Subject: Tree-climbing robot for our field instruments

Hello,

I run the instrument workshop of a forest research institute. Our people rope up trees to place and read sensors, which is slow and risky. We want an inchworm robot that climbs the tree and carries the instrument for them. We expect to need ten a year.

It should carry 1.75 kg at half a metre a minute, on trunks of 80 to 400 mm, upright or leaning up to 10 degrees either way. It must steer round the trunk, and bend 60 degrees to try for a branch. It has to find the bark by itself, since nobody will guide each step. If the power fails or someone presses stop, it must stay on the tree.

One person carries it in, so please keep it under 750 g with its battery. Retracted, it must fit a case of 500 x 250 x 250 mm inside. It works outdoors in dry weather at 5 to 35 °C, among dust and bark crumbs. One charge should last a three-hour visit, most of it spent hanging still. Our chargers take 7.4 V lithium packs, and our field laptop talks over a 2.4 GHz serial radio.

The instrument and a safety line each tie on with 2 mm cord and must hang clear of the machine. We sometimes add a 12 g camera at the front, on two M2 screws 9 mm apart.

A small prototype shop that works in plastics, light metal and electronics will build it. There is no money for moulds, and one technician assembles everything with hand tools. Parts should cost no more than 2,000 euros a robot.

Regards,
Head of the instrument workshop

The designer's answer:

**What the tree asks**

The robot comes to about 650 g, so with the payload it weighs (0.65 + 1.75) × 9.81 = 23.5 N. During each stride one gripper bears all of that. If it hangs on its two upper claws, which stand at 45 degrees, each pulls 23.5 / 2 / cos 45° = 16.6 N. If four claws bear it sideways, each takes 23.5 / 4 / sin 45° = 8.3 N. When the body contracts, it lifts the payload and nearly 0.5 kg of robot, about 22 N.

**1. Hook into one side of the trunk.** Clamping arms that pass the middle of a 400 mm trunk must span 400 mm, so they would have to fold to fit a 250 mm case. Four claws with needles hold from one side. Each has two curved steel needles of 1.2 mm, which meet the bark at 45 degrees so that the load draws them in.

**2. Springs close, a motor opens.** A motor-closed grip depends on power or a brake. Here flat spirals close both joints of each claw, and one linear actuator presses four cranks open. Its lead screw locks itself, so either state holds without current.
- The crank's 22.5 mm finger turns 83 degrees of swing into 22.5 × (sin 35° + sin 48°) = 29.6 mm, which suits a 30 mm actuator.
- Fully open, four springs of 54 N mm ask 4 × 54 / 18.4 = 11.7 N. Shut, they ask 4 × 40 / 15.1 = 10.6 N. Friction brings this to an estimated 14 N, of 23 N rated.
- The second joint yields 42 degrees, so each claw finds its own depth on uneven bark.
- The price is a light touch: 40 N mm at some 80 mm is only 0.5 N at the tip. Stronger springs would need a larger actuator. A poor bite could drop the robot on someone, so before release the robot must learn to shift its full load onto one gripper with the racks, while the other is still hooked in, before that one opens. How the controller tells a slip has to be worked out, and each stride will take longer.

**3. Three flexible racks make the body.** A telescope with two steering joints also needs three motors. But the front end weighs about 2 N and stands 306 mm beyond the drive plate at full stroke. Leaning out 60 degrees, it asks 2 × 306 × sin 60° = 530 N mm of a joint, over seven times the 70 N mm of a small gearmotor. Three racks on a 33.5 mm radius push, pull and steer with the same motors, and have arms of 50 mm or more. Equal feed lengthens the body; unequal feed bends it.
- Each rack is a 4.5 mm coil of 1 mm wire, pitched at 1.885 mm to mesh with a module 0.6 pinion. A 2.5 mm strand inside takes the pull, so the pitch holds.
- The free length is 237 mm at full stroke. With a combined bending stiffness of 35,000 N mm², the body sways over at π² × 35,000 / 237² = 6.15 N, three times its front end.
- A bend of 60 degrees feeds the outer rack 33.5 × 1.05 = 35 mm further. The stroke is 220 mm.

**4. Let the racks run past the rear gripper.** This puts a 220 mm stroke between gripper axes that stand only 201.5 mm apart when retracted and locked. The rear gripper sits 14.5 mm off the middle, so that two racks pass its tower, with 1.4 mm between tail sleeve and tower.

**5. Size the drives for lifting.** Each motor gives 70 / 4.2 = 16.7 N at the rack, 50 N for three. The load hangs from the free wrist, which lies 7 mm nearer the bark than the two racks on the bark side and 57.5 mm nearer than the third. Those two therefore pull 22 × 57.5 / 50.25 / 2 = 12.6 N each, and the third pushes 3 N.

A ball bearing supports the pinion's outer end. Bracket and bearing plate are milled aluminium, lined up by two dowels through the rack's guide. The pinion is case-hardened 16MnCr5 in dry film, which holds no grit.

**6. A wrist that goes limp when the claws bite.** Two gripped surfaces rarely line up. A driven wrist would add two motors, their gearing and more wires across the moving body, against the cost aim. Ours is passive: 45 degrees of pitch and 60 of twist each way. As the front gripper opens, its actuator also pulls a wire that draws a three-sided cone home and locks the wrist for steering. This adds an estimated 6.7 N over the last 2 mm.

**7. Feel for the bark.** A vision system would cost more and need more computing. Instead a hinged feeler beside every claw works a small switch. Free, its tip hangs 28.5 mm below the sole. A tilt sensor on the front gripper gives its attitude.

**8. Electrics and cables.** An 800 mAh, 7.4 V pack sits on the bark side under a strap. The two main boards stand under a film cover. Two small relays on the driver board connect the rack motors only while these run, and let go below 6 V; released, they short all three. A ten-core ribbon wound in 18 turns follows the front gripper; its 430 mm exceeds the estimated 372 mm at the worst reach. Slotted wheels count the pinions' turns. Home switches slow the motors before the spacers stop the racks.

**How each family is made**

- **Hubs, cranks, claws, feelers, wrist and chassis:** PA12, powder printed. Twenty hubs and eighty cranks a year can't pay for moulds. Printing also lets one hub combine forks, tower and switch seats, and the same hub serves both ends. The pivot holes of cranks, claws and feelers are reamed.
- **End plates:** milled acetal, pocketed from one face.
- **Pinions, feeler pins, anchors and tail sleeves:** turned. The pinions are also hobbed and ground.
- **Spirals:** wound from 0.3 mm stainless strip.
- **Cover:** laser-cut 0.5 mm PET, bent warm.
- **Circuit boards:** FR4, etched and placed.
- **Bought:** actuators, gearmotors, drive cable for the racks, needles, switches, relays, bearings, radio, battery and fasteners.

**Putting it together**

1. Glue the needles into the claws. Join claws and cranks, with the springs held wound on the cranks' ledges.
2. Fit actuator, pushing plate, cranks, switches and feelers to each hub.
3. Build three drives and screw them to the drive plate.
4. Fit radio and driver board to the chassis, then drives, battery, rear gripper and payload eye. Add controller and cover.
5. Swage the anchors on, thread the spacers, feed the racks through and swage the tail sleeves on.
6. Add front plate, wrist and front gripper. Thread and clamp the lock wire.

For service, four screws free the cover and a strap frees the battery. Each gripper comes off with two screws once its leads are freed; the front one also needs its lock wire released.

**Check against the request**

- **Payload 1.75 kg:** not yet shown. Lifting takes 12.6 N a rack of 16.7 N, which leaves 4.1 N for friction in mesh and guides. If that measures higher, stronger gearmotors are needed. The needles' hold is to be tested on real bark, because the springs only start them.
- **Half a metre a minute:** to be tested under load. A 205 mm stride takes 2 × 205 / 39.6 + 4 × 1.85 = 17.8 s unloaded, or 0.69 m a minute. The load shifts between grippers come on top, and half a metre a minute allows 24.6 s in all.
- **Trunks 80 to 400 mm:** within the claws' 83 degrees of swing, as the needles meet a 452 mm trunk at 27 degrees and a 64 mm stem at 82. Stems under 115 mm sit off the sole, between the claws, and that hold is to be tested.
- **10 degrees of lean:** to be tested. The head should sway 16 mm at full stroke. The feelers switch with their tips 19.6 mm below the sole, but a 400 mm trunk falls off about 12 mm there, so the racks must also steer the head in. Trunks that lean much further need shorter strides.
- **Steering and 60 degree bend:** met at mid-stroke; at 165 mm of extension the body can bend 90 degrees. Near either end of the stroke it bends less, so strides stop at 205 mm to leave some steering. Landing on a branch is to be tested. Pitched back beyond 37 degrees, the wrist must also twist aside, or the tower meets the front plate.
- **Finding the bark:** eight feelers serve this; the search itself has to be programmed and tested.
- **Staying on without power:** the grips need no current; their bite is to be tested. If the rear gripper is open, the loaded rear half sinks until the tail sleeves stop it: slowly, because a stop or a power failure shorts the rack motors. Without the relays it would sink faster when the power fails, and could jerk the front needles out above someone's head. Whether the slow sinking, of up to 220 mm, counts as staying on the tree must be asked of the workshop; if not, the racks need three brakes. A tested hold at each step is still missed: the model doesn't have the load shift that tests one gripper before the other opens.
- **750 g:** met at about 650 g, with 100 g in hand for what the cables add; to be confirmed by weighing.
- **Case:** met, about 445 x 190 x 225 mm over tails and claws.
- **Three hours:** to be tested. The pack allows 800 / 3 = 267 mA on average. The boards take 140 mA of it, and the relays 41 mA while the racks run.
- **Dry weather, dust, 5 to 35 °C:** to be tested. The robot isn't sealed, so rain is excluded.
- **7.4 V and 2.4 GHz:** met in voltage and band, by the lithium pack and the serial radio module. The charger's plug and the laptop's radio protocol are still to be learnt.
- **Cords and camera:** met, by a 5 mm eye on the body's middle plane, which passes both 2 mm cords, and two M2 clearance holes 9 mm apart. Whether the eye stops a fall on the safety line has to be worked out. The instrument needs 150 mm of cord or more, to hang below the rack tails. The front end, held out, carries only the camera.
- **Small shop, hand tools:** pinions, turned steel parts, spirals and the lock spring must be ordered outside. Swaging the stainless anchors and sleeves by hand has to be tried.
- **2,000 euros:** not costed; quotes are needed before release. Mould-free parts, one hub for both ends, bought actuators and the passive wrist serve it.

The tightest margin is the front actuator. It needs about 21 N at the end of opening, and 23 N if the wrist is held out of its seat, which is its full rating. Both figures rest on estimated friction, so the force is still to be measured on a built front gripper. Unless that shows a margin, the lock spring must be made softer.

design.py (build123d, millimetres) builds the pieces and their assembly, and ends with product, the parts list, where each made piece names the folder of its shop programs. Its other words: bodies: what moves as one, the first standing still; joins: how the copies of a body hold; joints: a tree, each at 0 in the pose drawn; couples: gears, screws, belts and cables; followers: pushed along until they touch; springs: their two ends; cables: drawn only; order: each copy with the way it comes from, and how far; show: about six seconds of the product at work; stands: false if it is held, hung or bolted down; mounted: what a wall, door or bench holds; yearly: how many are made in a year; spec: the ratings, loads, sizes and flows of such a product; drives: what moves each axis; tools: tool points with their payload. Part 1 of 3:

FILE: design.py
"""An inchworm tree climber with two four-claw grippers on a body of three rack springs.

z runs up the trunk, x away from the bark. Heights count from the sole of the rear gripper, stations from its axis.
"""
from functools import cache
from itertools import groupby
from math import acos, cos, degrees, pi, radians, sin, tan

from build123d import *


# ---- Fasteners
M16_CLEAR, M2_CLEAR, M25_CLEAR, M3_CLEAR, M4_CLEAR = 1.8, 2.2, 2.7, 3.4, 4.2
M3_SINK = 6.72  # ISO 10642
SMALL_PILOT, SMALL_CLEAR = 1.7, 2.4  # for 2.2 tapping screws
LARGE_PILOT, LARGE_CLEAR = 2.3, 3.2  # for 2.9 tapping screws
PIN_D, PIN_TIGHT, PIN_FREE = 2.5, 2.48, 2.55  # ISO 8742 pivots: their grooved middle bites in the crank, their ends run in the forks
DOWEL_D, DOWEL_TIGHT = 2, 1.98  # ISO 2338
LEAD = 0.3  # lead-in chamfer
WIRE_WAY, WIRE_LIP, WIRE_Z = 1.5, 6, 44  # for tether and lock wire, and the height at which that leaves the hub

# ---- Gripper hub: x toward the body, z the height above its sole
HUB_FLAT, HUB_DIAGONAL, HUB_WALL = 25, 24, 3
SKIRT_Z, ROOF_Z = 35, 48
CEILING_Z = ROOF_Z - HUB_WALL
CLAW_ANGLES = (45, 135, 225, 315)
FEELER_SIDES = (-1, 1, -1, 1)  # each feeler lies toward the middle plane
FORK_IN, FORK_OUT = 5.2, 11
LEG_R, LEG_STEP_R, LEG_STEP_Z = 15.5, 18, 25
RIB_R, RIB_Z, RIB_HOLES = 30, 17.5, (31, 39)
PIVOT_A = (27, 21)
PAD_R, PAD_W = 16, 15  # screw pads inside the skirt
SADDLE_SCREW_R, PAD_SCREW_Y, TILT_SCREW_Z = 20.5, 4.5, 40
TILT_BOSS_D, TILT_BOSS_H = 5, 2.5  # they keep the tilt board's pins off the skirt
TOWER_TURN, TOWER_U, TOWER_V, TOWER_CORNER, SLEEVE_Z, TOWER_FLARE = 45, 10.5, 8.5, 4.4, 80, 4
STRAP_W, STRAP_T, EYE_Z, TOWER_Z = 10, 2.8, 124, 130
PLUG_V, PLUG_SIZE, PLUG_SINK, PLUG_PITCH = 18.5, (13, 5, 14), 1, 2.54

# ---- Linear actuator Firgelli L12, 30 mm stroke, and its pushing plate
L12_TUBE, L12_W, L12_L, L12_ROD, L12_EYE = 12, 15, 18, 9, 4.25
L12_TUBE_Z, L12_CASE_Z, L12_MOTOR_Z, L12_TOP_Z, L12_ROD_L = 46, 81, 91, 119.5, 45
PUSHER_D, PUSHER_T, PUSHER_COLLAR, PUSHER_COLLAR_H, PUSHER_SEAT, PUSHER_WIRE_R = 29, 3, 11.5, 1.2, 9.1, 12.5
EYE_SPACER_D, EYE_SPACER_L = 7, 3.5  # beside the actuator's lug, so that its screw is only sheared
MOUNT_W, MOUNT_T, MOUNT_Z = 16, 3, 153  # the tongue on the front tower
MOUNT_HOLE, CAMERA_HOLES, TIE_HOLES = 4.5, ((-4.5, 149), (4.5, 149)), ((-5, 134.5), (-5, 140.5))

# ---- Crank, drawn fully open about joint A; claw, drawn about joint B
CRANK_AB, CRANK_LEAN, CRANK_W, CRANK_LINK, CRANK_BOSS_R = 14, 38, 6, 5.2, 5
FINGER_L, FINGER_DROP, FINGER_R, FINGER_TIP_W = 22.5, 35, 1.5, 3.6  # so dropped that both ends of the stroke ask the same force
# With the sole on the bark, the needles meet a trunk of 452 at 27 degrees of the crank and a stem of 115 at 55. A thinner stem is taken
# further out between the claws: one of 90 lies 6 off the sole, at 68 degrees, and one of 64 lies 20 off, at 82
CRANK_SWING, CLAW_RISE, CLAW_YIELD = 83, 31, 42
CLAW_W, CLAW_T, EAR_R, EAR_GAP, EAR_L = 10, 6.4, 3.6, 6.4, 9
CLAW_ELBOW, CLAW_BROW, CLAW_TIP, CLAW_KNEE = 61.5, (79, -10), (80, -22), 58.5
CLAW_POCKETS, CLAW_HOLES, NOTCH_W = ((18, 35), (47, 56)), (21, 31), 1.6
# Two half-curved suture needles lie in the notches of each claw's tip, and hook round it. The spirals only start them: their points meet the bark
# at 45 degrees and stand 49 off the claw's pull, so that the load draws them in against a friction of up to 0.85
NEEDLE_D, NEEDLE_Y, NEEDLE_BEND_AT, NEEDLE_BEND_R, NEEDLE_BEND = 1.2, 2.2, (74.6, -18.2), 4.5, (45, -60)
NEEDLE_HOLE, NEEDLE_SEAT, NEEDLE_SHANK, NEEDLE_TAPER = 1.3, 5, 7.5, 3
NEEDLE_POINT, LONG_NEEDLE_POINT = 3.5, 6  # the long one stands away from the feeler, where the trunk falls off: both meet the bark within 1.3
CHEEK_A, CHEEK_B, ROOM_A, ROOM_B, BARREL_R = 0.6, -0.7, 7.1, 5.7, 6.8  # spring rooms beside the crank's cheeks
# Flat spirals of strip 1.4310 +C1700, stress-relieved after winding: A gives 40 to 54 N mm at 860 MPa, B 35 to 45 N mm at 890 MPa.
# Strip width and thickness, arbor's radius, pitch, half turns, leg, torque in N mm at the least winding
SPIRAL_A = dict(width=4.2, thick=0.3, arbor=3.85, pitch=0.44, halves=11, leg=19, torque=40)
SPIRAL_B = dict(width=3.4, thick=0.3, arbor=3.6, pitch=0.42, halves=7, leg=11, torque=35)
# The tang runs straight into the arbor and hooks back round the pin's boss. It goes into its slot from the side,
# and can't be turned or drawn out of it even if every face is printed 0.35 short
HOOK_R, HOOK_WRAP, TANG_BEND, TANG_SLOT, STRIP_MODULUS = 2.4, 150, 4.5, 0.7, 200000  # the bend's radius is in strip thicknesses
LEDGE_L, LEDGE_TURN = 8, 4  # ledges of the crank hold both spirals wound, just beyond their working range, until the pins are in
SKIRT_SEAT = (1.5, 7)  # slope on the skirt, on which the leg of spiral A bears
LEG_SEAT, LEG_RAMP = (12, -0.6), 26  # the ramp in the claw that picks up the leg of spiral B

# ---- Feeler, drawn about its pivot, and its switch
FEELER_PIVOT, FEELER_L, FEELER_TIP_R, FEELER_ROOT_R, FEELER_TOP, FEELER_WAIST = (21, 4), 89, 3, 4, 7, 18
FEELER_ROOT_Y, FEELER_BLADE_Y, FEELER_PAD_Y, FEELER_RIM, FEELER_POCKET = (11.3, 14.3), (7.5, 11.5), 6.4, 1.8, 2
FEELER_DOWN, FEELER_UP = 20, -13  # free, the tips hang 29 below the sole; the switch makes when the bark has lifted them 6 degrees
# A boss makes the bore 5.5 long: the tip yaws 0.9, and with all other play of feeler and claw takes 2.1 of the 2.5 between them
FEELER_BOSS_D, FEELER_BOSS_Y, FEELER_JOURNAL, FEELER_BORE, FEELER_HEAD, FEELER_HEAD_T = 6.2, 16.8, 3.5, 3.55, 4.8, 0.8
FEELER_SHANK, FEELER_SEAT, FEELER_SHANK_L = 3, 2.98, 5.6  # the robot's weight across the tip asks 205 MPa of the pin and 35 of its seat
SWITCH_SIZE, SWITCH_Z, SWITCH_PEG_Z, SWITCH_LUG_T, PLUNGER_D, PLUNGER_L = (4.6, 5.4, 12), 15.5, 24.5, 1.2, 2.2, 12

# ---- Continuum body: x and y from its middle line
BODY_X, RACK_R, RACK_ANGLES = 68, 33.5, (0, 120, 240)
REAR_OFFSET, REAR_DROP = 14.5, 2
EXTENSION, BEND = 220, 90
BENT_EXTENSION = 165  # of the middle line, at the full bend: the outer rack then stands out 218
MODULE, TEETH, BACKLASH = 0.6, 14, 0.15
RACK_PITCH, RACK_WIRE, RACK_D, RACK_COILS = pi * MODULE, 1, 4.5, 155
# Each spring is wound tight on a 1 x 19 strand, as a drive cable is: the strand takes the pull, so the pitch holds at a stall.
# The three have 35000 N mm2 together. At full stroke the body carries 6.2 N upright, three times its front end, and its head sways 16 at 10 degrees
# off plumb and 24 at 15. A stiffer core would not spring back from the tightest bend, which asks 1470 MPa of these 0.5 wires
CORE_D = RACK_D - 2 * RACK_WIRE
PLATE_T, PLATE_CORNER_AT, PLATE_CORNER_R, PLATE_RIM, PLATE_FLOOR, POCKET_FILLET = 5, 30, 15, 2.5, 2, 2.5
RIM_ROUND, FACE_ROUND = 1, 2
DRIVE_PLATE_Z, FRONT_PLATE_Z = 115, 146
FRONT_FACE_Z = FRONT_PLATE_Z + PLATE_T
ANCHOR_D, ANCHOR_L, ANCHOR_SOCKET, ANCHOR_NEST, ANCHOR_BOSS_D = 7, 10.5, 7, 4, 11
SPACER_T, SPACER_EYE, SPACER_ROUND, SPACER_BORE, SPACER_BAR, SPACER_SPOKE, SPACER_HUB = 6.9, 12, 1.5, 5, 6, 4.5, 8
SPACER_INSET = 0.5  # of the bars, which pass the lock cup
# Contracted, the spacers' eyes stack between the anchors and the guides, and stop each rack by itself; the first spacer presses the home switches
SPACER_PITCH = 7
STACK_Z = FRONT_FACE_Z - PLATE_FLOOR - ANCHOR_L + ANCHOR_NEST - 3 * SPACER_PITCH
SPACER_Z = [STACK_Z + (k + 0.5) * SPACER_PITCH for k in range(3)]
TAIL_D, TAIL_L, TAIL_END, TAIL_NOSE, TAIL_ROUND = 5.6, 16, 1, 0.4, 1
RACK_TOP = FRONT_FACE_Z - PLATE_FLOOR - ANCHOR_L + ANCHOR_SOCKET
RACK_FOOT = RACK_TOP - RACK_COILS * RACK_PITCH - RACK_WIRE
LIFT = TAIL_END - RACK_FOOT

# ---- Spring drive, drawn about the mesh: x outward, z along the spring
MESH_Z, MESH_PLAY = 103, 0.2
PINION_Y = -(MODULE * TEETH + RACK_D - RACK_WIRE) / 2 - MESH_PLAY
MOTOR_X, MOTOR_SCREWS, MOTOR_BOSS, MOTOR_SEAT, SHAFT_D, SHAFT_L, SHAFT_FLAT = -7, 9, 4, 4.05, 3, 12, 1  # N20 gearmotor face
FRAME_H, FRAME_Y, BRIDGE_W, WINDOW_X, BEARING_PLATE_T = 10, (-16.5, 11.5), 4, (-4, 8), 4
FRAME_SCREW_Y, FRAME_HEAD_D = (FRAME_Y[0] + BRIDGE_W / 2, 4.8), 4.4
FRAME_DOWELS, DOWEL_L = ((8.8, -2.4), (8.8, 2.4)), 20  # through bearing plate, guide and bracket: they set the mesh and line up the bearing
FRAME_DOWEL_D, DOWEL_SEAT, DOWEL_FREE = 2.5, 2.48, 2.52  # m6: 0.012 to 0.028 tight in the bearing plate, and a slip fit in the others
GUIDE_X = (WINDOW_X[0], WINDOW_X[1] - 0.3)  # the bearing plate seats on the milled bridge alone
BEARING_D, BEARING_SEAT, BEARING_T, BEARING_LIP_D = 7, 6.99, 3, 5.6  # 683, in an N7 seat
PINION_FACE, PINION_HUB_D, PINION_HUB_X, PINION_SHOULDER_D, PINION_BORE_X, PINION_END_X, SET_SCREW_X = 4.8, 6.8, 7.5, 4, 6.4, 19.5, 3.8
GUIDE_D, GUIDE_BORE, GUIDE_TAIL, GUIDE_TAIL_D, GUIDE_SPIGOT, GUIDE_SCREWS = 11, 4.7, 14, 9, 8, ((-1.5, 7.2), (-7.5, 0))
WHEEL_X, WHEEL_D, WHEEL_T, WHEEL_SLOTS, WHEEL_HUB_D, WHEEL_HUB_L = 22, 15, 0.4, 24, 5.5, 6.5
WHEEL_BORE = 2.95  # pushed on, 0.05 tight
ENCODER_H, FORK_SIZE, FORK_GAP = 8.5, (6, 12, 5), 1.6
ENCODER_BOARD, ENCODER_BOARD_AT, ENCODER_SCREW_Y = (18, 20, 1.6), (16.2, -6), (-11.2, 1)
HOME_AT, HOME_TURN, HOME_PINS = (-14.7, 8.5), -30, 5
PANEL_TURN, PANEL_SCREWS, BUTTON_Y, BUTTON_W, CABLE_EYE, CABLE_EYE_D = 300, ((23, -6), (23, 6)), (-7, 0.5), 6, (36, 9.5), 7.8

# ---- Wrist, drawn about its pivot: z forward, x away from the bark
WRIST_X, WRIST_PIVOT, WRIST_PITCH, WRIST_TWIST, LOCK_TRAVEL = 44, 14, 45, 60, 5
BLOCK_W, BLOCK_H, BLOCK_BASE, BLOCK_NOSE, BLOCK_GAP, BLOCK_SCREWS = 26, 22, 4.3, 7, 16, ((3, -6.5), (3, 6.5))
NECK_D, NECK_L, NECK_ON_HUB = 11, 13, 41  # the last: its height above the front gripper's sole
RING_W, RING_BORE, RING_Z, TRUNNION_D, PITCH_STOP_Z = 19, 11.3, (-1, 7.4), 6, 3
CAM_Z, CAM_RISE, CAM_PIN_L, CAM_CORE_D = 3.5, 4.5, 6, 6.6  # two pins in the ring end the twist and centre it
CLIP_GROOVE, CLIP_GROOVE_W, CLIP_D, CLIP_T = 7, 0.95, 14, 0.9  # DIN 6799; the groove is milled, and has 1.6 of shoulder behind it
CONE_Z, CONE_R, CONE_L, DISH = -5.7, 4.7, 3, 30  # three-sided, and led into its seat by a dish of this slope
KEEPER_T, KEEPER_SCREW_Z = 2, -6
# The lock wire's rear end hangs on a soft spring: 4.8 N at rest, 5.5 N when the open gripper has drawn it LOCK_DRAW past the cone's seating,
# 7.3 N with the cone held right out, which turns a wrist at full pitch back with 63 N mm
LOCK_SPRING = dict(wire=0.5, outer=5, active_coils=17, free_length=35)
LOCK_ROOM, LOCK_DRAW, LOCK_SPARE, PISTON_D, PISTON_T, PISTON_STEM = 21.5, 2, 1.5, 5.2, 4, 3.5
LOCK_WIRE_D, CLAMP_BORE, CLAMP_TAP, CLAMP_DRILL = 0.6, 1, 3.1, 3.7  # a set screw in the piston's head clamps the wire
CUP_D, CUP_BORE, CUP_SEAT, CUP_FLANGE, CUP_END, CUP_SLOT = 7.6, 5.5, 8, 2, 1.2, 2.5
SADDLE_T, SADDLE_W, SADDLE_TONGUE, SADDLE_LIP, SADDLE_REACH, SADDLE_PLAY = 3.5, 17, 9, 3.5, 8.5, 0.4

# ---- Chassis and electrics
BEAM_X, BEAM_W, DECK_Z, POST_AT, POST_X, POST_D, ARM_W = (38, 48), 19, 63, (20, 16), 53, 7, 7
INSERT_D, INSERT_HOLE_L = 3, 6  # M2 inserts
CHASSIS_SCREWS, GUSSET_X, GUSSET_W, GUSSET_T = ((43.5, -5), (43.5, 5), (55, 0)), 59, 15, 6.5
DRIVER_BOARD, CONTROLLER_BOARD, TILT_BOARD, STANDOFF_L = (51, 46, 1.6), (47, 40, 1.6), (24, 16, 1), 15
TILT_BOARD_Z = SKIRT_Z + TILT_BOARD[0] / 2
COVER_R, COVER_T, COVER_AXIS_X, COVER_FOOT_X, COVER_Z, COVER_SCREW_X = 23.5, 0.5, 71, 39.5, (34.5, 88), 43.5
BATTERY_SIZE, BATTERY_Z, STRAP_SIZE = (13.5, 28, 55), 62.5, (8, 0.8)
RADIO_Z, RADIO_SCREWS = 27, ((57, 8), (57, 20))
RADIO_STACK, RADIO_BLADE_X, RADIO_TAB_X = 4.5, 107, 103  # between its two boards, and how far each stands out
MAIN_SWITCH_SIZE, MAIN_SWITCH_Z = (8, 5, 9), 38
# Payload and safety line hang under the rear hub, on the body's middle plane, and drop free between the racks, below all electrics
HANGER_EYE, HANGER_D, HANGER_HOLE, HANGER_T, HANGER_W, HANGER_HEEL = (REAR_OFFSET, 54), 13, 5, 4, 17, 2

SHUT = (69, 0)  # crank angle from fully open: rear, front
YIELDS = {"rest": 0, "part": 14, "full": 29}  # how far a claw has given way at joint B
CLAW_STATES = ("part", "part", "full", "full", "rest", "rest", "rest", "part")
YIELD = [YIELDS[state] for state in CLAW_STATES]
FEEL = (4, -6, -2, 0, -10, 4, -10, -12)
PITCH_POSE, TWIST_POSE, SUNK_POSE = 8, -6, 2
DRAWN_POSE = LOCK_DRAW + LOCK_TRAVEL - SUNK_POSE


def polar(length, angle, start=(0, 0)):
    return (start[0] + length * cos(radians(angle)), start[1] + length * sin(radians(angle)))


def turned(point, angle, shift=(0, 0)):
    x, y = point
    return (shift[0] + x * cos(radians(angle)) - y * sin(radians(angle)), shift[1] + x * sin(radians(angle)) + y * cos(radians(angle)))


def side(y):
    """The x-z plane at y; what is extruded from it grows toward -y."""
    return Plane.XZ.offset(-y)


def level(z):
    return Plane.XY.offset(z)


def hole(at, along, d, depth, lead=0):
    """Cuts a hole into the part in hand, with a lead-in at its mouth."""
    mouth = Plane(at, z_dir=along)
    drill = Solid.make_cylinder(d / 2, depth, mouth)
    add(drill.fuse(Solid.make_cone(d / 2 + lead, d / 2, lead, mouth)) if lead else drill, mode=Mode.SUBTRACT)


def peg(at, along, d, length):
    add(Solid.make_cylinder(d / 2, length, Plane(at, z_dir=along)))


def brick(xs, ys, zs, mode=Mode.ADD):
    (x0, x1), (y0, y1), (z0, z1) = sorted(xs), sorted(ys), sorted(zs)
    add(Solid.make_box(x1 - x0, y1 - y0, z1 - z0, Plane((x0, y0, z0))), mode=mode)


def both(size):
    return (-size / 2, size / 2)


def profile(*points):
    """A half section (radius, z) to be revolved about z."""
    with BuildSketch(Plane.XZ) as section:
        Polygon(*points, align=None)
    return section.sketch


# ================================================================ Gripper
PIVOT_B = polar(CRANK_AB, CRANK_LEAN - 90)
FINGER_TIP = polar(FINGER_L, 180 + FINGER_DROP)
FORK_MID = (FORK_IN + FORK_OUT) / 2
FORK_HOLES = ((PIVOT_A, PIN_FREE), (FEELER_PIVOT, FEELER_SEAT))


def pusher_z(shut):
    """Height of the pushing plate's face when the cranks stand at that angle."""
    return PIVOT_A[1] + FINGER_L * sin(radians(shut - FINGER_DROP)) + FINGER_R


def plunger_z(feel):
    """Height of the switch plunger's tip on a feeler at that angle."""
    reach = RIB_R + SWITCH_SIZE[0] / 2 - FEELER_PIVOT[0]
    return FEELER_PIVOT[1] + (FEELER_TOP + PLUNGER_D / 2) / cos(radians(feel)) - reach * tan(radians(feel)) - PLUNGER_D / 2


@cache
def fork(feeler_side):
    """Two legs with their ribs, about one claw's plane."""
    with BuildPart() as part:
        for hand in (-1, 1):
            with BuildSketch(side(hand * FORK_MID)) as leg:
                Polygon((LEG_R, 0), (HUB_DIAGONAL, 0), (HUB_DIAGONAL, RIB_Z), (RIB_R, RIB_Z), (RIB_R, CEILING_Z), (LEG_STEP_R, CEILING_Z),
                        (LEG_STEP_R, LEG_STEP_Z), (LEG_R, LEG_STEP_Z), align=None)
                fillet([v for v in leg.vertices() if v.Y < 1 or v.X > RIB_R - 1], 1)
            extrude(amount=(FORK_OUT - FORK_IN) / 2, both=True)
        # The lug whose two slopes end the feeler's swing
        inner = turned((-FEELER_ROOT_R, FEELER_TOP), -FEELER_DOWN, FEELER_PIVOT)
        outer = turned((FEELER_ROOT_R, FEELER_TOP), -FEELER_UP, FEELER_PIVOT)
        ridge = polar(FEELER_TOP / cos(radians(FEELER_DOWN - FEELER_UP) / 2), 90 - (FEELER_DOWN + FEELER_UP) / 2, FEELER_PIVOT)
        with BuildSketch(side(feeler_side * (FORK_OUT + 1))):
            Polygon(inner, ridge, outer, (HUB_DIAGONAL, outer[1] + 4), (LEG_STEP_R, outer[1] + 4), align=None)
        extrude(amount=2, both=True)
        for hand in (-1, 1):
            for (r, z), d in FORK_HOLES:
                hole((r, hand * FORK_OUT, z), (0, -hand, 0), d, FORK_OUT - FORK_IN, LEAD)
            for z in RIB_HOLES:
                hole((RIB_R, hand * FORK_MID, z), (-1, 0, 0), SMALL_PILOT, RIB_R - HUB_DIAGONAL)
        hole((RIB_R, feeler_side * FORK_MID, SWITCH_PEG_Z), (-1, 0, 0), 1.7, 2)
    return part.part


def tower_outline(grow=0):
    u, v = TOWER_U + grow, TOWER_V + grow
    across, along = TOWER_V - TOWER_CORNER + 0.4 * grow, TOWER_U - TOWER_CORNER + 0.4 * grow
    return [(u, across), (along, v), (-along, v), (-u, across), (-u, -across), (-along, -v), (along, -v), (u, -across)]


def tower():
    """Sleeve, straps and cable eye, with the actuator's eye along x."""
    with BuildPart() as part:
        for angle in (0, 30, 60, 90):
            with BuildSketch(level(ROOF_Z + TOWER_FLARE * (1 - cos(radians(angle))))):
                Polygon(*tower_outline(TOWER_FLARE * (1 - sin(radians(angle)))), align=None)
        loft(ruled=True)
        with BuildSketch(level(ROOF_Z + TOWER_FLARE)):
            Polygon(*tower_outline(), align=None)
        extrude(amount=TOWER_Z - ROOF_Z - TOWER_FLARE)
        with BuildSketch(Plane.YZ) as window:
            with Locations((0, SLEEVE_Z)):
                Rectangle(4 * TOWER_V, TOWER_Z, align=(Align.CENTER, Align.MIN))
            with Locations((0, TOWER_Z)):
                SlotOverall(2 * (TOWER_Z - SLEEVE_Z), STRAP_W, rotation=90, align=(Align.MAX, Align.CENTER), mode=Mode.SUBTRACT)
        extrude(amount=TOWER_U, both=True, mode=Mode.SUBTRACT)
        brick(both(2 * (TOWER_U - STRAP_T)), both(4 * TOWER_V), (SLEEVE_Z, TOWER_Z), Mode.SUBTRACT)
        hole((-TOWER_U, 0, EYE_Z), (1, 0, 0), M4_CLEAR, 2 * TOWER_U, LEAD)
        eye = (TOWER_V + 3.2, ROOF_Z + 4.5)
        with BuildSketch(Plane.YZ):
            with Locations(eye):
                Circle(3.6)
                Circle(1.6, mode=Mode.SUBTRACT)
        extrude(amount=1, both=True)
    return part.part


def make_hub():
    with BuildPart() as hub:
        with BuildSketch(level(SKIRT_Z)) as outline:
            Rectangle(2 * HUB_FLAT, 2 * HUB_FLAT)
            Rectangle(2 * HUB_DIAGONAL, 2 * HUB_DIAGONAL, rotation=45, mode=Mode.INTERSECT)
        extrude(amount=ROOF_Z - SKIRT_Z)
        chamfer(hub.edges().group_by(Axis.Z)[-1], 0.6)
        with BuildSketch(level(SKIRT_Z)):
            Rectangle(2 * (HUB_FLAT - HUB_WALL), 2 * (HUB_FLAT - HUB_WALL))
            Rectangle(2 * (HUB_DIAGONAL - HUB_WALL), 2 * (HUB_DIAGONAL - HUB_WALL), rotation=45, mode=Mode.INTERSECT)
        extrude(amount=CEILING_Z - SKIRT_Z, mode=Mode.SUBTRACT)
        for hand in (-1, 1):
            brick((hand * PAD_R, hand * (HUB_FLAT - 1)), both(PAD_W), (SKIRT_Z, CEILING_Z))
        add(Rot(0, 0, TOWER_TURN) * tower())
        # Square seat for the actuator's tube, with a lead-in
        with BuildSketch(level(CEILING_Z)):
            Rectangle(L12_TUBE + 0.3, L12_TUBE + 0.3, rotation=TOWER_TURN)
        extrude(amount=SLEEVE_Z - CEILING_Z, mode=Mode.SUBTRACT)
        for z, grow in ((SLEEVE_Z - 0.6, 0.3), (SLEEVE_Z, 1.5)):
            with BuildSketch(level(z)):
                Rectangle(L12_TUBE + grow, L12_TUBE + grow, rotation=TOWER_TURN)
        loft(mode=Mode.SUBTRACT)
        with BuildSketch(level(ROOF_Z)):
            with Locations(turned((0, PLUG_V), TOWER_TURN)):
                Rectangle(PLUG_SIZE[0] + 0.2, PLUG_SIZE[1] + 0.2, rotation=TOWER_TURN)
        extrude(amount=-PLUG_SINK, mode=Mode.SUBTRACT)
        for hand in (-1, 1):
            hole((SADDLE_SCREW_R, hand * PAD_SCREW_Y, ROOF_Z), (0, 0, -1), LARGE_PILOT, ROOF_Z - SKIRT_Z, LEAD)
            peg((-HUB_FLAT, hand * PAD_SCREW_Y, TILT_SCREW_Z), (-1, 0, 0), TILT_BOSS_D, TILT_BOSS_H)
            hole((-HUB_FLAT - TILT_BOSS_H, hand * PAD_SCREW_Y, TILT_SCREW_Z), (1, 0, 0), SMALL_PILOT, HUB_FLAT + TILT_BOSS_H - PAD_R, LEAD)
        # The lock wire's way, and the round lip over which it turns down to the pushing plate
        hole((HUB_FLAT, 0, WIRE_Z), (-1, 0, 0), WIRE_WAY, HUB_FLAT - PAD_R)
        with BuildSketch(side(0)):
            with Locations((PAD_R + WIRE_LIP, WIRE_Z - WIRE_WAY / 2 - WIRE_LIP)):
                Rectangle(WIRE_LIP, WIRE_LIP + WIRE_WAY / 2, align=(Align.MAX, Align.MIN))
                Circle(WIRE_LIP, mode=Mode.SUBTRACT)
        extrude(amount=WIRE_WAY / 2 - 0.1, both=True, mode=Mode.SUBTRACT)
        with BuildSketch(side(0)):
            Polygon((HUB_DIAGONAL - SKIRT_SEAT[0], SKIRT_Z), (HUB_DIAGONAL, SKIRT_Z), (HUB_DIAGONAL, SKIRT_Z + SKIRT_SEAT[1]), align=None)
        seat = extrude(amount=FORK_IN, both=True, mode=Mode.PRIVATE)
        add([Rot(0, 0, angle) * seat for angle in CLAW_ANGLES], mode=Mode.SUBTRACT)
        add([Rot(0, 0, angle) * fork(feeler_side) for angle, feeler_side in zip(CLAW_ANGLES, FEELER_SIDES)])
    return hub.part


def make_camera_mount():
    """In the front hub's frame. Its cheeks stand on the actuator's case, between lug and straps; its tongue takes the front cable's tie and the optional camera."""
    between, bridge = 2 * (TOWER_U - STRAP_T), TOWER_Z - 1
    with BuildPart() as mount:
        with BuildSketch(level(L12_TOP_Z)):
            Rectangle(between, STRAP_W, rotation=TOWER_TURN)
        extrude(amount=bridge + MOUNT_T - L12_TOP_Z)
        chamfer(mount.edges().filter_by(Axis.Z, reverse=True), 0.8)
        with BuildSketch(level(L12_TOP_Z)):
            Rectangle(between - 2 * EYE_SPACER_L, 2 * STRAP_W, rotation=TOWER_TURN)
        extrude(amount=bridge - L12_TOP_Z, mode=Mode.SUBTRACT)
        hole((*polar(-TOWER_U, TOWER_TURN), EYE_Z), (*polar(1, TOWER_TURN), 0), MOUNT_HOLE, 2 * TOWER_U)
        with BuildSketch(Plane.YZ) as tongue:
            with Locations((0, bridge)):
                Rectangle(MOUNT_W, MOUNT_Z - bridge, align=(Align.CENTER, Align.MIN))
            fillet(tongue.vertices().group_by(Axis.Y)[-1], 3)
            with Locations(*CAMERA_HOLES, *TIE_HOLES):
                Circle(M2_CLEAR / 2, mode=Mode.SUBTRACT)
        extrude(amount=MOUNT_T / 2, both=True)
    return mount.part


def make_pushing_plate():
    r, collar, top = PUSHER_D / 2, PUSHER_COLLAR / 2, PUSHER_T + PUSHER_COLLAR_H
    seat, sink, bore = PUSHER_SEAT / 2, M3_SINK / 2, M3_CLEAR / 2
    with BuildPart() as plate:
        revolve(profile((sink, 0), (r - LEAD, 0), (r, LEAD), (r, PUSHER_T - LEAD), (r - LEAD, PUSHER_T), (collar, PUSHER_T), (collar, top),
                        (seat + LEAD, top), (seat, top - LEAD), (seat, PUSHER_T), (bore, PUSHER_T), (bore, sink - bore)), Axis.Z)
        hole((PUSHER_WIRE_R, 0, PUSHER_T), (0, 0, -1), WIRE_WAY, PUSHER_T)
    return plate.part


def spiral_moves(spec, hand, last):
    """A spiral from the tip of its tang outward, as (length, 0) feeds and (radius, angle) bends; hand 1 winds anticlockwise."""
    first, bend = spec["arbor"] + TANG_SLOT / 2, TANG_BEND * spec["thick"]
    turn = acos((HOOK_R - bend) / (first - bend))
    moves = [(HOOK_R, hand * HOOK_WRAP), ((first - bend) * sin(turn), 0), (bend, hand * degrees(turn))]
    moves += [(first + k * spec["pitch"] / 2, hand * 180) for k in range(spec["halves"])]
    return moves + [(first + spec["halves"] * spec["pitch"] / 2, hand * last), (spec["leg"], 0)]


def strip_ends(moves):
    """Place and heading at the tang's tip, and after each move."""
    (_, wrap), _, (_, turn) = moves[:3]
    tip = 90 - wrap - turn
    ends = [(polar(HOOK_R, tip), tip + (90 if wrap > 0 else -90))]
    for size, angle in moves:
        at, heading = ends[-1]
        left = 90 if angle > 0 else -90
        ends.append((polar(size, heading + angle - left, polar(size, heading + left, at)) if angle else polar(size, heading, at), heading + angle))
    return ends


def strip_path(moves):
    with BuildLine() as path:
        for (size, angle), (at, heading) in zip(moves, strip_ends(moves)):
            JernArc(at, polar(1, heading), size, angle) if angle else PolarLine(at, size, heading)
    return path.wire()


def wound(spec, hand, gap, low, high):
    """The spiral whose last bend, between low and high, brings the tip of its leg to its seat."""
    for _ in range(30):
        last = (low + high) / 2
        low, high = (last, high) if gap(strip_ends(spiral_moves(spec, hand, last))[-1][0]) < 0 else (low, last)
    return spiral_moves(spec, hand, round(last, 1))


def crank_spiral(shut):
    """Spiral A in the crank's frame; its leg bears on the hub's skirt."""
    gap = lambda r, z: r - SPIRAL_A["thick"] / 2 - HUB_DIAGONAL + SKIRT_SEAT[0] * (1 - (z - SKIRT_Z) / SKIRT_SEAT[1])
    return wound(SPIRAL_A, -1, lambda tip: gap(*turned(tip, -shut, PIVOT_A)), 90 - shut, 120 - shut)


def claw_spiral(yielded):
    """Spiral B about joint B, in the crank's frame; its leg bears on the claw."""
    ramp = turned(LEG_SEAT, -LEG_RAMP)[1] + SPIRAL_B["thick"] / 2
    return wound(SPIRAL_B, 1, lambda tip: turned(tip, -CLAW_RISE - yielded - LEG_RAMP)[1] - ramp, 30 + yielded, 80 + yielded)


def ledge(spec, hand, moves):
    """Root and end of the line on which a spiral's leg lies."""
    at, heading = strip_ends(moves)[-2]
    root = polar(spec["thick"] / 2, heading - hand * 90, at)
    return root, polar(LEDGE_L, heading, root)


def arbor(spec, hand):
    """Its slot follows the tang and its hook."""
    slot = Face(strip_path(spiral_moves(spec, hand, 0)[:3]).offset_2d(TANG_SLOT / 2))
    with BuildSketch() as section:
        Circle(spec["arbor"] - 0.02)
        add(slot, mode=Mode.SUBTRACT)
    return section.sketch


def make_crank():
    half, wide, (tip_x, tip_z), (bx, bz) = CRANK_W / 2, CLAW_W / 2, FINGER_TIP, PIVOT_B
    ledge_a, ledge_b = ledge(SPIRAL_A, -1, crank_spiral(CRANK_SWING + LEDGE_TURN)), ledge(SPIRAL_B, 1, claw_spiral(-LEDGE_TURN))
    with BuildPart() as crank:
        with BuildSketch(side(half)):
            Polygon((tip_x, tip_z + 1), (tip_x, tip_z - FINGER_R), (bx, bz - CLAW_T / 2), (0, 0), ledge_a[1], (-11, tip_z + 1), align=None)
            with Locations(FINGER_TIP):
                Circle(FINGER_R)
        extrude(amount=CRANK_W)
        # The four fingers taper to pass each other under the plate
        with BuildSketch(level(0)):
            for hand in (-1, 1):
                Polygon((tip_x - 2, hand * FINGER_TIP_W / 2), (tip_x + 1, hand * FINGER_TIP_W / 2), (tip_x + 7, hand * half), (tip_x - 2, hand * half), align=None)
        extrude(amount=-2 * CRANK_AB, mode=Mode.SUBTRACT)
        # Boss, link, gusset and barrel are as wide as the claw, whose sideways load they carry
        with BuildSketch(side(wide)):
            Circle(CRANK_BOSS_R)
            with Locations((bx / 2, bz / 2)):
                Rectangle(CRANK_AB, CRANK_LINK, rotation=CRANK_LEAN - 90)
            Polygon((0, 0), ledge_a[1], (ledge_a[1][0], ledge_a[1][1] - 2), PIVOT_B, align=None)
            with Locations(PIVOT_B):
                Circle(BARREL_R)
        extrude(amount=CLAW_W)
        with BuildSketch(side(wide)):
            Circle(ROOM_A)
            Polygon((0, 0), (ledge_a[1][0], 0), ledge_a[1], ledge_a[0], align=None)
        extrude(amount=wide - CHEEK_A, mode=Mode.SUBTRACT)
        # Room for spiral B, and the window in which its leg swings
        with BuildSketch(side(wide)):
            with Locations(PIVOT_B):
                Circle(ROOM_B)
                Polygon((0, 0), *ledge_b, polar(EAR_L, CLAW_RISE + LEG_RAMP), align=None)
        extrude(amount=wide - CHEEK_B, mode=Mode.SUBTRACT)
        # Beside the barrel the claw's ears swing between two faces, which stop joint B
        for y in (wide, -half):
            with BuildSketch(side(y)):
                with Locations(PIVOT_B):
                    Circle(EAR_R + 0.3)
                    Polygon(*[turned((x, -EAR_R), CLAW_RISE) for x in (0, EAR_L)], *[turned((x, EAR_R), CLAW_RISE + CLAW_YIELD) for x in (EAR_L, 0)], (0, 0), align=None)
            extrude(amount=wide - half, mode=Mode.SUBTRACT)
        for (x, z), spec, hand, cheek, end in (((0, 0), SPIRAL_A, -1, CHEEK_A, wide), (PIVOT_B, SPIRAL_B, 1, CHEEK_B, half)):
            extrude(side(end) * Pos(x, z) * arbor(spec, hand), end - cheek, dir=(0, -1, 0))
            hole((x, -end, z), (0, 1, 0), PIN_TIGHT, 2 * end, LEAD)
    return crank.part


def needle_seat(hand):
    """The floor of a needle's blind hole; the shank runs from it along -z, and the needle hooks toward -x."""
    x, z = polar(NEEDLE_SHANK, NEEDLE_BEND[0] + 90, polar(NEEDLE_BEND_R, NEEDLE_BEND[0], NEEDLE_BEND_AT))
    return Pos(x, hand * NEEDLE_Y, z) * Rot(0, -NEEDLE_BEND[0], 0)


NEEDLE_SEATS = [needle_seat(hand) for hand in (-1, 1)]


def make_claw():
    half, t = CLAW_W / 2, CLAW_T / 2
    with BuildPart() as claw:
        with BuildSketch(side(half)) as outline:
            Polygon((0, -t), (CLAW_KNEE, -t), CLAW_TIP, CLAW_BROW, (CLAW_ELBOW, t), (0, t), align=None)
            fillet([v for v in outline.vertices() if 1 < v.X < CLAW_ELBOW + 1], 7)
            fillet([v for v in outline.vertices() if abs(v.Y - CLAW_BROW[1]) < 0.1], 3)
            fillet(outline.vertices().sort_by(Axis.Y)[0], 1.5)
        extrude(amount=CLAW_W)
        fillet([e for e in claw.edges() if abs(abs(e.center().Y) - half) < 0.01 and e.center().X > 1], 1.2)
        with BuildSketch(side(half)):
            Circle(EAR_R)
            Polygon((0, -EAR_R), (EAR_L, -EAR_R), (2 * EAR_L, -t / 2), (2 * EAR_L, t / 2), (EAR_L, EAR_R), (0, EAR_R), align=None)
        extrude(amount=CLAW_W)
        hole((0, -EAR_GAP / 2, 0), (0, 1, 0), 2 * BARREL_R + 0.8, EAR_GAP)
        # Tunnel for the leg of spiral B; its floor is the ramp
        foot, end = polar(-EAR_L, LEG_RAMP, LEG_SEAT), polar(2, LEG_RAMP, LEG_SEAT)
        with BuildSketch(side(EAR_GAP / 2)):
            Polygon(foot, end, (end[0], end[1] + 1), (foot[0], end[1] + 1), align=None)
        extrude(amount=EAR_GAP / 2 - CHEEK_B, mode=Mode.SUBTRACT)
        with BuildSketch(level(0)):
            for x0, x1 in CLAW_POCKETS:
                with Locations(((x0 + x1) / 2, 0)):
                    RectangleRounded(x1 - x0, CLAW_W - 4.4, 1.5)
        extrude(amount=-CLAW_T, mode=Mode.SUBTRACT)
        for x in CLAW_HOLES:
            hole((x, 0, t), (0, 0, -1), 1.6, t)
        hole((0, -half, 0), (0, 1, 0), PIN_FREE, CLAW_W, LEAD)
        # The notches follow the needles' bend, from the seats' mouths round the tip
        floor = NEEDLE_BEND_R - NOTCH_W / 2
        for seat in NEEDLE_SEATS:
            with BuildSketch(Plane(seat * Rot(90, 0, 0))):
                with Locations((-NEEDLE_BEND_R, -NEEDLE_SHANK)):
                    Polygon((floor, 0), (floor, NEEDLE_SHANK - NEEDLE_SEAT), (3 * floor, NEEDLE_SHANK - NEEDLE_SEAT), (3 * floor, -3 * floor), (-floor, -3 * floor),
                            (-floor, 0), align=None)
                    Circle(floor, mode=Mode.SUBTRACT)
            extrude(amount=NOTCH_W / 2, both=True, mode=Mode.SUBTRACT)
            hole(seat.position, -Plane(seat).z_dir, NEEDLE_HOLE, NEEDLE_SEAT)
    return claw.part


def make_spiral(spec, moves):
    (tip, heading), path = strip_ends(moves)[0], strip_path(moves)
    with BuildPart() as spring:
        with BuildSketch(Plane(tip, x_dir=(0, 0, 1), z_dir=polar(1, heading))):
            Rectangle(spec["width"], spec["thick"])
        sweep(path=path)
    return spring.part


def make_crank_spring_shut():
    return make_spiral(SPIRAL_A, crank_spiral(SHUT[0]))


def make_crank_spring_open():
    return make_spiral(SPIRAL_A, crank_spiral(SHUT[1]))


def make_claw_spring_rest():
    return make_spiral(SPIRAL_B, claw_spiral(YIELDS["rest"]))


def make_claw_spring_part():
    return make_spiral(SPIRAL_B, claw_spiral(YIELDS["part"]))


def make_claw_spring_full():
    return make_spiral(SPIRAL_B, claw_spiral(YIELDS["full"]))


def make_feeler_left():
    (root_in, root_out), (blade_in, blade_out), r = FEELER_ROOT_Y, FEELER_BLADE_Y, FEELER_ROOT_R
    end = FEELER_L + FEELER_TIP_R
    blade = ((FEELER_WAIST, -r), (FEELER_L, 1 - FEELER_TIP_R), (FEELER_L, 1 + FEELER_TIP_R), (FEELER_WAIST, FEELER_TOP))
    with BuildPart() as feeler:
        with BuildSketch(side(root_out)):
            Polygon((-r, 0), (0, -r), *blade, (-r, FEELER_TOP), align=None)
            Circle(r)
            with Locations((FEELER_L, 1)):
                Circle(FEELER_TIP_R)
        extrude(amount=root_out)
        # The jog from the leg's outer face in to the claw's side, with a pad under the switch
        with BuildSketch(level(0)):
            Polygon((-r, root_in), (5.2, root_in), (9, FEELER_PAD_Y), (14.5, FEELER_PAD_Y), (FEELER_WAIST, blade_in), (end, blade_in), (end, blade_out),
                    (FEELER_WAIST, blade_out), (8.5, root_out), (-r, root_out), align=None)
        extrude(amount=2 * FEELER_TOP, both=True, mode=Mode.INTERSECT)
        fillet([e for e in feeler.edges() if e.center().X > 30 and min(abs(e.center().Y - y) for y in FEELER_BLADE_Y) < 0.01], 1)
        # The blade is hollow toward its claw
        with BuildSketch(side(blade_in + FEELER_POCKET)) as pocket:
            Polygon(*blade, align=None)
            offset(amount=-FEELER_RIM)
            fillet(pocket.vertices(), 1)
        extrude(amount=FEELER_POCKET, mode=Mode.SUBTRACT)
        peg((0, root_out, 0), (0, 1, 0), FEELER_BOSS_D, FEELER_BOSS_Y - root_out)
        hole((0, FEELER_BOSS_Y, 0), (0, -1, 0), FEELER_BORE, FEELER_BOSS_Y - root_in, LEAD)
    return feeler.part


def make_feeler_right():
    with BuildPart() as feeler:
        add(mirror(make_feeler_left(), Plane.XZ, mode=Mode.PRIVATE))
    return feeler.part


FEELER_JOURNAL_L = FEELER_BOSS_Y - FORK_OUT + 0.2


def make_feeler_pin():
    """Its shank is knurled, to hold in the nylon leg."""
    shank, journal, head, top = FEELER_SHANK / 2, FEELER_JOURNAL / 2, FEELER_HEAD / 2, FEELER_JOURNAL_L + FEELER_HEAD_T
    with BuildPart() as pin:
        revolve(profile((0, -FEELER_SHANK_L), (shank - LEAD, -FEELER_SHANK_L), (shank, LEAD - FEELER_SHANK_L), (shank, 0), (journal, 0),
                        (journal, FEELER_JOURNAL_L), (head, FEELER_JOURNAL_L), (head, top), (0, top)), Axis.Z)
    return pin.part


# ================================================================ Body
RACK_SPOTS = [polar(RACK_R, a) for a in RACK_ANGLES]
WRIST_DROP = WRIST_X - BODY_X
FRONT_PLATE_SEATS = [*[(*p, ANCHOR_D) for p in RACK_SPOTS], (WRIST_DROP, 0, CUP_SEAT)]


def plate_outline(inset=0):
    with BuildSketch() as outline:
        RegularPolygon(PLATE_CORNER_AT, 3)
        offset(amount=PLATE_CORNER_R - inset)
    return outline.sketch


def at_each_rack(point):
    return [turned((RACK_R + point[0], point[1]), a) for a in RACK_ANGLES]


def drive_plate_holes():
    """(x, y, diameter) of the screw and pin holes in the floor."""
    pins = [polar(hand * HOME_PINS / 2, HOME_TURN, HOME_AT) for hand in (-1, 1)]
    return ([(*p, SMALL_CLEAR) for screw in GUIDE_SCREWS for p in at_each_rack(screw)] + [(*turned(p, PANEL_TURN), SMALL_CLEAR) for p in PANEL_SCREWS]
            + [(x - BODY_X, y, LARGE_CLEAR) for x, y in CHASSIS_SCREWS] + [(*p, 0.95) for pin in pins for p in at_each_rack(pin)] + [(0, 0, WIRE_WAY)])

def make_drive_plate():
    with BuildPart() as plate:
        extrude(plate_outline(), PLATE_T)
        fillet(plate.edges().group_by(Axis.Z)[-1], RIM_ROUND)
        extrude(Pos(0, 0, PLATE_T) * plate_outline(PLATE_RIM), PLATE_FLOOR - PLATE_T, mode=Mode.SUBTRACT)
        for x, y, d in drive_plate_holes() + [(*p, GUIDE_SPIGOT) for p in RACK_SPOTS]:
            hole((x, y, 0), (0, 0, 1), d, PLATE_FLOOR)
    return plate.part


def front_plate_holes():
    return ([(*p, M25_CLEAR) for p in RACK_SPOTS] + [(WRIST_DROP + x, y, M2_CLEAR) for x, y in BLOCK_SCREWS]
            + [(0, 0, WIRE_WAY), (WRIST_DROP, 0, WIRE_WAY)])


def front_plate_pocket(inset=0):
    """The pocket, with a boss round each anchor that runs into the rim."""
    with BuildSketch() as pocket:
        add(plate_outline(PLATE_RIM + inset))
        with PolarLocations(RACK_R + ANCHOR_BOSS_D / 2, 3):
            SlotCenterToCenter(ANCHOR_BOSS_D, ANCHOR_BOSS_D + 2 * inset, mode=Mode.SUBTRACT)
        if inset < POCKET_FILLET:
            fillet([v for v in pocket.vertices() if Vector(v).length > RACK_R + ANCHOR_BOSS_D / 2 - inset], POCKET_FILLET - inset)
    return pocket.sketch


def make_front_plate():
    """Its pocket is up as made, and faces the spacers."""
    with BuildPart() as plate:
        extrude(plate_outline(), PLATE_T)
        fillet(plate.edges().group_by(Axis.Z)[-1], RIM_ROUND)
        fillet(plate.edges().group_by(Axis.Z)[0], FACE_ROUND)
        extrude(Pos(0, 0, PLATE_T) * front_plate_pocket(), PLATE_FLOOR - PLATE_T, mode=Mode.SUBTRACT)
        for x, y, d in FRONT_PLATE_SEATS:
            hole((x, y, PLATE_T), (0, 0, -1), d, PLATE_T - PLATE_FLOOR, LEAD)
        for x, y, d in front_plate_holes():
            hole((x, y, 0), (0, 0, 1), d, PLATE_FLOOR)
    return plate.part


ANCHOR_BODY, SWAGE_BORE = ANCHOR_D - 0.1, RACK_D + 0.05


def make_spring_anchor():
    """Socket up: it is swaged onto spring and core over nearly four coils, and an M2.5 screw draws it into the front plate."""
    r, bore, floor = ANCHOR_BODY / 2, SWAGE_BORE / 2, ANCHOR_L - ANCHOR_SOCKET
    with BuildPart() as anchor:
        revolve(profile((1.25, 0), (r, 0), (r, ANCHOR_L - LEAD), (r - LEAD, ANCHOR_L), (bore + LEAD, ANCHOR_L), (bore, ANCHOR_L - LEAD),
                        (bore, floor), (1.25, floor)), Axis.Z)
    return anchor.part


def make_tail_sleeve():
    """Swaged onto a rack's end; its nose seats in the guide's mouth and stops a stalled motor, or the hanging rear half."""
    r, bore = TAIL_D / 2, SWAGE_BORE / 2
    with BuildPart() as sleeve:
        revolve(profile((0, 0), (r, 0), (r, TAIL_L - TAIL_NOSE), (r - TAIL_NOSE, TAIL_L), (bore, TAIL_L), (bore, TAIL_END), (0, TAIL_END)), Axis.Z)
        fillet(sleeve.edges().group_by(Axis.Z)[0], TAIL_ROUND)
    return sleeve.part


def make_spacer():
    with BuildPart() as spacer:
        with PolarLocations(RACK_R, 3):
            Cylinder(SPACER_EYE / 2, SPACER_T)
        fillet(spacer.edges().filter_by(GeomType.CIRCLE), SPACER_ROUND)
        Cylinder(SPACER_HUB / 2, SPACER_BAR)
        with PolarLocations(RACK_R / 2 - SPACER_INSET, 3, start_angle=60):
            Cylinder(SPACER_BAR / 2, 2 * RACK_R * sin(radians(60)), rotation=(90, 0, 0))
        with PolarLocations(RACK_R / 2, 3):
            Cylinder(SPACER_SPOKE / 2, RACK_R, rotation=(0, 90, 0))
        for x, y in RACK_SPOTS:
            hole((x, y, -SPACER_T / 2), (0, 0, 1), SPACER_BORE, SPACER_T, 0.5)
            hole((x, y, SPACER_T / 2), (0, 0, -1), ANCHOR_D + 0.4, ANCHOR_NEST)
            hole((x, y, SPACER_T / 2 - ANCHOR_NEST), (0, 0, -1), SPACER_BORE, 1, LEAD)
        hole((0, 0, -SPACER_T), (0, 0, 1), WIRE_WAY, 2 * SPACER_T)
    return spacer.part


def make_rack_springs():
    """The three racks, each an open coil on a core of wire strand."""
    with BuildPart() as spring:
        with BuildLine() as coil:
            Helix(RACK_PITCH, RACK_PITCH * RACK_COILS, (RACK_D - RACK_WIRE) / 2, center=(0, 0, RACK_WIRE / 2))
        with BuildSketch(Plane(coil.line @ 0, z_dir=coil.line % 0)):
            Circle(RACK_WIRE / 2)
        sweep(path=coil.line, is_frenet=True)
        peg((0, 0, 0), (0, 0, 1), CORE_D - 0.04, RACK_TOP - RACK_FOOT)
    return Compound([Rot(0, 0, a) * Pos(RACK_R, 0, 0) * solid for a in RACK_ANGLES for solid in spring.part.solids()])


# ================================================================ Spring drive
def make_guide():
    r, h, top, end, spigot = GUIDE_D / 2, FRAME_H / 2 + 0.1, DRIVE_PLATE_Z - MESH_Z, STACK_Z - MESH_Z, GUIDE_SPIGOT / 2 - 0.17
    with BuildPart() as guide:
        revolve(profile((0, -GUIDE_TAIL), (GUIDE_TAIL_D / 2, -GUIDE_TAIL), (r, -h - 3), (r, -h), (0, -h)), Axis.Z)
        fillet(guide.edges().group_by(Axis.Z)[0], 1)
        # The back that carries the spring against the pinion
        with BuildSketch(Plane.YZ.offset(GUIDE_X[0])):
            Polygon((0.5, -h - 2), (FRAME_Y[1] - 4, -h - 4), (FRAME_Y[1], -h), (FRAME_Y[1], h + 1), (0.5, h + 1), align=None)
        extrude(amount=GUIDE_X[1] - GUIDE_X[0])
        with BuildSketch(level(h)):
            Circle(r)
            for screw in GUIDE_SCREWS:
                SlotCenterPoint((screw[0] / 2, screw[1] / 2), screw, 5.5)
        extrude(amount=top - h)
        revolve(profile((0, top), (spigot, top), (spigot, end - LEAD), (spigot - LEAD, end), (0, end)), Axis.Z)
        hole((0, 0, -GUIDE_TAIL), (0, 0, 1), GUIDE_BORE, GUIDE_TAIL, 0.6)
        hole((0, 0, end), (0, 0, -1), GUIDE_BORE, end, LEAD)
        for y, z, d in ((FRAME_SCREW_Y[1], 0, SMALL_CLEAR), *[(*at, DOWEL_FREE) for at in FRAME_DOWELS]):
            hole((GUIDE_X[1], y, z), (-1, 0, 0), d, GUIDE_X[1] - GUIDE_X[0], LEAD)
        for x, y in GUIDE_SCREWS:
            hole((x, y, top), (0, 0, -1), SMALL_PILOT, 5.8, LEAD)
    return guide.part


BRIDGE_TAP, BOARD_TAP, TAP_RUN = 5, 4, 2  # M2 threads, and the drilled length beyond them


def blind_m2(at, along, depth):
    hole(at, along, 2, depth)
    hole(at, along, 1.6, depth + TAP_RUN)


def make_motor_bracket():
    """z points outward from the motor's face; the spring crosses at x = 0."""
    wall, reach = WINDOW_X[0] - MOTOR_X, WINDOW_X[1] - MOTOR_X
    with BuildPart() as bracket:
        brick(FRAME_Y, both(FRAME_H), (0, wall))
        brick((FRAME_Y[0], FRAME_Y[0] + BRIDGE_W), both(FRAME_H), (0, reach))
        hole((PINION_Y, 0, wall), (0, 0, -1), MOTOR_SEAT, wall, LEAD)
        for hand in (-1, 1):
            hole((PINION_Y + hand * MOTOR_SCREWS / 2, 0, wall), (0, 0, -1), M16_CLEAR, wall)
        hole((FRAME_SCREW_Y[1], 0, wall), (0, 0, -1), 2, wall)
        for at in FRAME_DOWELS:
            hole((*at, wall), (0, 0, -1), DOWEL_FREE, wall, LEAD)
        blind_m2((FRAME_SCREW_Y[0], 0, reach), (0, 0, -1), BRIDGE_TAP)
    return bracket.part


def make_bearing_plate():
    """Laid out as the motor bracket, with z = 0 against it; the encoder board sits on its upper edge."""
    with BuildPart() as plate:
        brick(FRAME_Y, (-FRAME_H / 2, ENCODER_H), (0, BEARING_PLATE_T))
        hole((PINION_Y, 0, 0), (0, 0, 1), BEARING_SEAT, BEARING_T, LEAD)
        hole((PINION_Y, 0, 0), (0, 0, 1), BEARING_LIP_D, BEARING_PLATE_T)
        for x, d in zip(FRAME_SCREW_Y, (M2_CLEAR, FRAME_HEAD_D)):
            hole((x, 0, 0), (0, 0, 1), d, BEARING_PLATE_T)
        for at in FRAME_DOWELS:
            hole((*at, 0), (0, 0, 1), DOWEL_SEAT, BEARING_PLATE_T, LEAD)
        for x in ENCODER_SCREW_Y:
            blind_m2((x, ENCODER_H, BEARING_PLATE_T / 2), (0, -1, 0), BOARD_TAP)
    return plate.part


def pinion_outline():
    pitch_r = MODULE * TEETH / 2
    base_r, tip_r, root_r = pitch_r * cos(radians(20)), pitch_r + MODULE, pitch_r - 1.25 * MODULE
    involute = lambda a: tan(a) - a
    half = lambda r: degrees((RACK_PITCH / 2 - BACKLASH) / (2 * pitch_r) + involute(radians(20)) - involute(acos(base_r / r)))
    radii = [base_r + (tip_r - base_r) * k / 4 for k in range(5)]
    with BuildSketch() as outline:
        with BuildLine():
            for k in range(TEETH):
                a, b = 360 * k / TEETH, 360 * (k + 1) / TEETH
                for hand in (-1, 1):
                    Line(polar(root_r, a + hand * half(base_r)), polar(base_r, a + hand * half(base_r)))
                    Spline(*[polar(r, a + hand * half(r)) for r in radii])
                ThreePointArc(polar(tip_r, a - half(tip_r)), polar(tip_r, a), polar(tip_r, a + half(tip_r)))
                ThreePointArc(polar(root_r, a + half(base_r)), polar(root_r, (a + b) / 2), polar(root_r, b - half(base_r)))
        make_face()
    return outline.sketch


STUB_FLAT_X = WHEEL_X - WHEEL_HUB_L - 1


def make_pinion():
    """Its teeth are case-hardened, and run in MoS2 dry film, which holds no grit. Its stub runs in the bearing and turns the code wheel by a flat."""
    hub, shoulder, stub = PINION_HUB_D / 2, PINION_SHOULDER_D / 2, SHAFT_D / 2
    with BuildPart() as pinion:
        extrude(pinion_outline(), PINION_FACE / 2, both=True)
        revolve(profile((0, 0), (hub, 0), (hub, PINION_HUB_X - LEAD), (hub - LEAD, PINION_HUB_X), (shoulder, PINION_HUB_X), (shoulder, WINDOW_X[1]), (stub, WINDOW_X[1]),
                        (stub, PINION_END_X - LEAD), (stub - LEAD, PINION_END_X), (0, PINION_END_X)), Axis.Z)
        hole((0, 0, -PINION_FACE / 2), (0, 0, 1), SHAFT_D, PINION_FACE / 2 + PINION_BORE_X, LEAD)
        hole((-hub, 0, SET_SCREW_X), (1, 0, 0), 2, hub)
        brick((-SHAFT_FLAT, -SHAFT_D), both(SHAFT_D), (STUB_FLAT_X, PINION_END_X), Mode.SUBTRACT)
    return pinion.part


def make_button_panel():
    """Holds the start and stop buttons and the rear end of the front cable, at the drive plate's left edge; z = 0 is the plate's rear face."""
    edge, (eye_x, eye_y) = PLATE_CORNER_AT / 2 + PLATE_CORNER_R, CABLE_EYE
    with BuildPart() as panel:
        with BuildSketch():
            with Locations(((PANEL_SCREWS[0][0] - 3 + edge + 3) / 2, 0)):
                RectangleRounded(edge + 6 - PANEL_SCREWS[0][0], 23, 2)
            with Locations(CABLE_EYE):
                Circle(CABLE_EYE_D / 2 + 1.8)
        extrude(amount=-5.5)
        brick((edge + 0.1, edge + 3), (BUTTON_Y[0] - 4.2, BUTTON_Y[1] + 4.2), (-1, 6.7))
        for y in BUTTON_Y:
            brick((edge + 2, edge + 3), (y - BUTTON_W / 2 - 0.1, y + BUTTON_W / 2 + 0.1), (PLATE_T / 2 - BUTTON_W / 2 - 0.1, PLATE_T / 2 + BUTTON_W / 2 + 0.1), Mode.SUBTRACT)
        hole((eye_x, eye_y, 0), (0, 0, -1), CABLE_EYE_D, 5.5, 0.5)
        for x, y in PANEL_SCREWS:
            hole((x, y, 0), (0, 0, -1), SMALL_PILOT, 5.5, LEAD)
    return panel.part


# ================================================================ Wrist and chassis
def saddle():
    """The jaw that takes a hub's roof and skirt, drawn in the hub's frame."""
    back, lips = HUB_FLAT + SADDLE_T, HUB_FLAT - SADDLE_REACH
    low, high = SKIRT_Z - SADDLE_PLAY, ROOF_Z
    with BuildPart() as part:
        with BuildSketch(side(SADDLE_W / 2)) as outline:
            Polygon((back, low - SADDLE_LIP), (back, high + SADDLE_LIP), (lips, high + SADDLE_LIP), (lips, high + 0.5), (lips + 0.5, high), (HUB_FLAT, high),
                    (HUB_FLAT, low), (lips + 4.5, low), (lips + 4, low - 0.5), (lips + 4, low - SADDLE_LIP), align=None)
            fillet(outline.vertices().group_by(Axis.X)[-1], 1.5)
        extrude(amount=SADDLE_W)
        for hand in (-1, 1):
            brick((lips, HUB_FLAT), (hand * SADDLE_TONGUE / 2, hand * SADDLE_W), (0, low), Mode.SUBTRACT)  # the lower lip goes between two legs
            hole((SADDLE_SCREW_R, hand * PAD_SCREW_Y, high), (0, 0, 1), LARGE_CLEAR, SADDLE_LIP)
    return part.part


HUB_ON_NECK = Location(Plane((-NECK_ON_HUB, 0, NECK_L + SADDLE_T + HUB_FLAT), x_dir=(0, 0, -1), z_dir=(1, 0, 0)))
HUB_ON_CHASSIS = Location(Plane((-REAR_DROP, REAR_OFFSET, 0), x_dir=(0, 0, 1), z_dir=(1, 0, 0)))


def cone(z, above, below):
    """The three-sided lock cone, of radius CONE_R at z; it narrows toward -z by 1 mm in radius a millimetre."""
    with BuildPart() as part:
        for rise in (above, -below):
            with BuildSketch(level(z + rise)):
                RegularPolygon(CONE_R + rise, 3)
        loft()
    return part.part


def dish_rise(radius):
    return (radius - CONE_R / 2) * tan(radians(DISH))


def cam_pocket():
    """A V with helical flanks: the free neck twists from side to side on its pin, and the sinking neck is turned to the middle."""
    w, flank, steps = DOWEL_D / 2 + 0.05, 0.45, 6
    ramp = [(flank + CAM_RISE * k / steps, WRIST_TWIST * (1 - k / steps)) for k in range(steps + 1)]
    with BuildPart() as pocket:
        for z, twist in ((-w - 0.3, WRIST_TWIST), *ramp, (LOCK_TRAVEL + w + 0.3, 0)):
            with BuildSketch(level(CAM_Z + z)):
                Polygon(turned((0, -w), -twist), turned((NECK_D, -w), -twist), (1.5 * NECK_D, 0), turned((NECK_D, w), twist), turned((0, w), twist), align=None)
        loft(ruled=True)
        hole((0, 0, 0), (0, 0, 1), CAM_CORE_D, NECK_L)
    return pocket.part
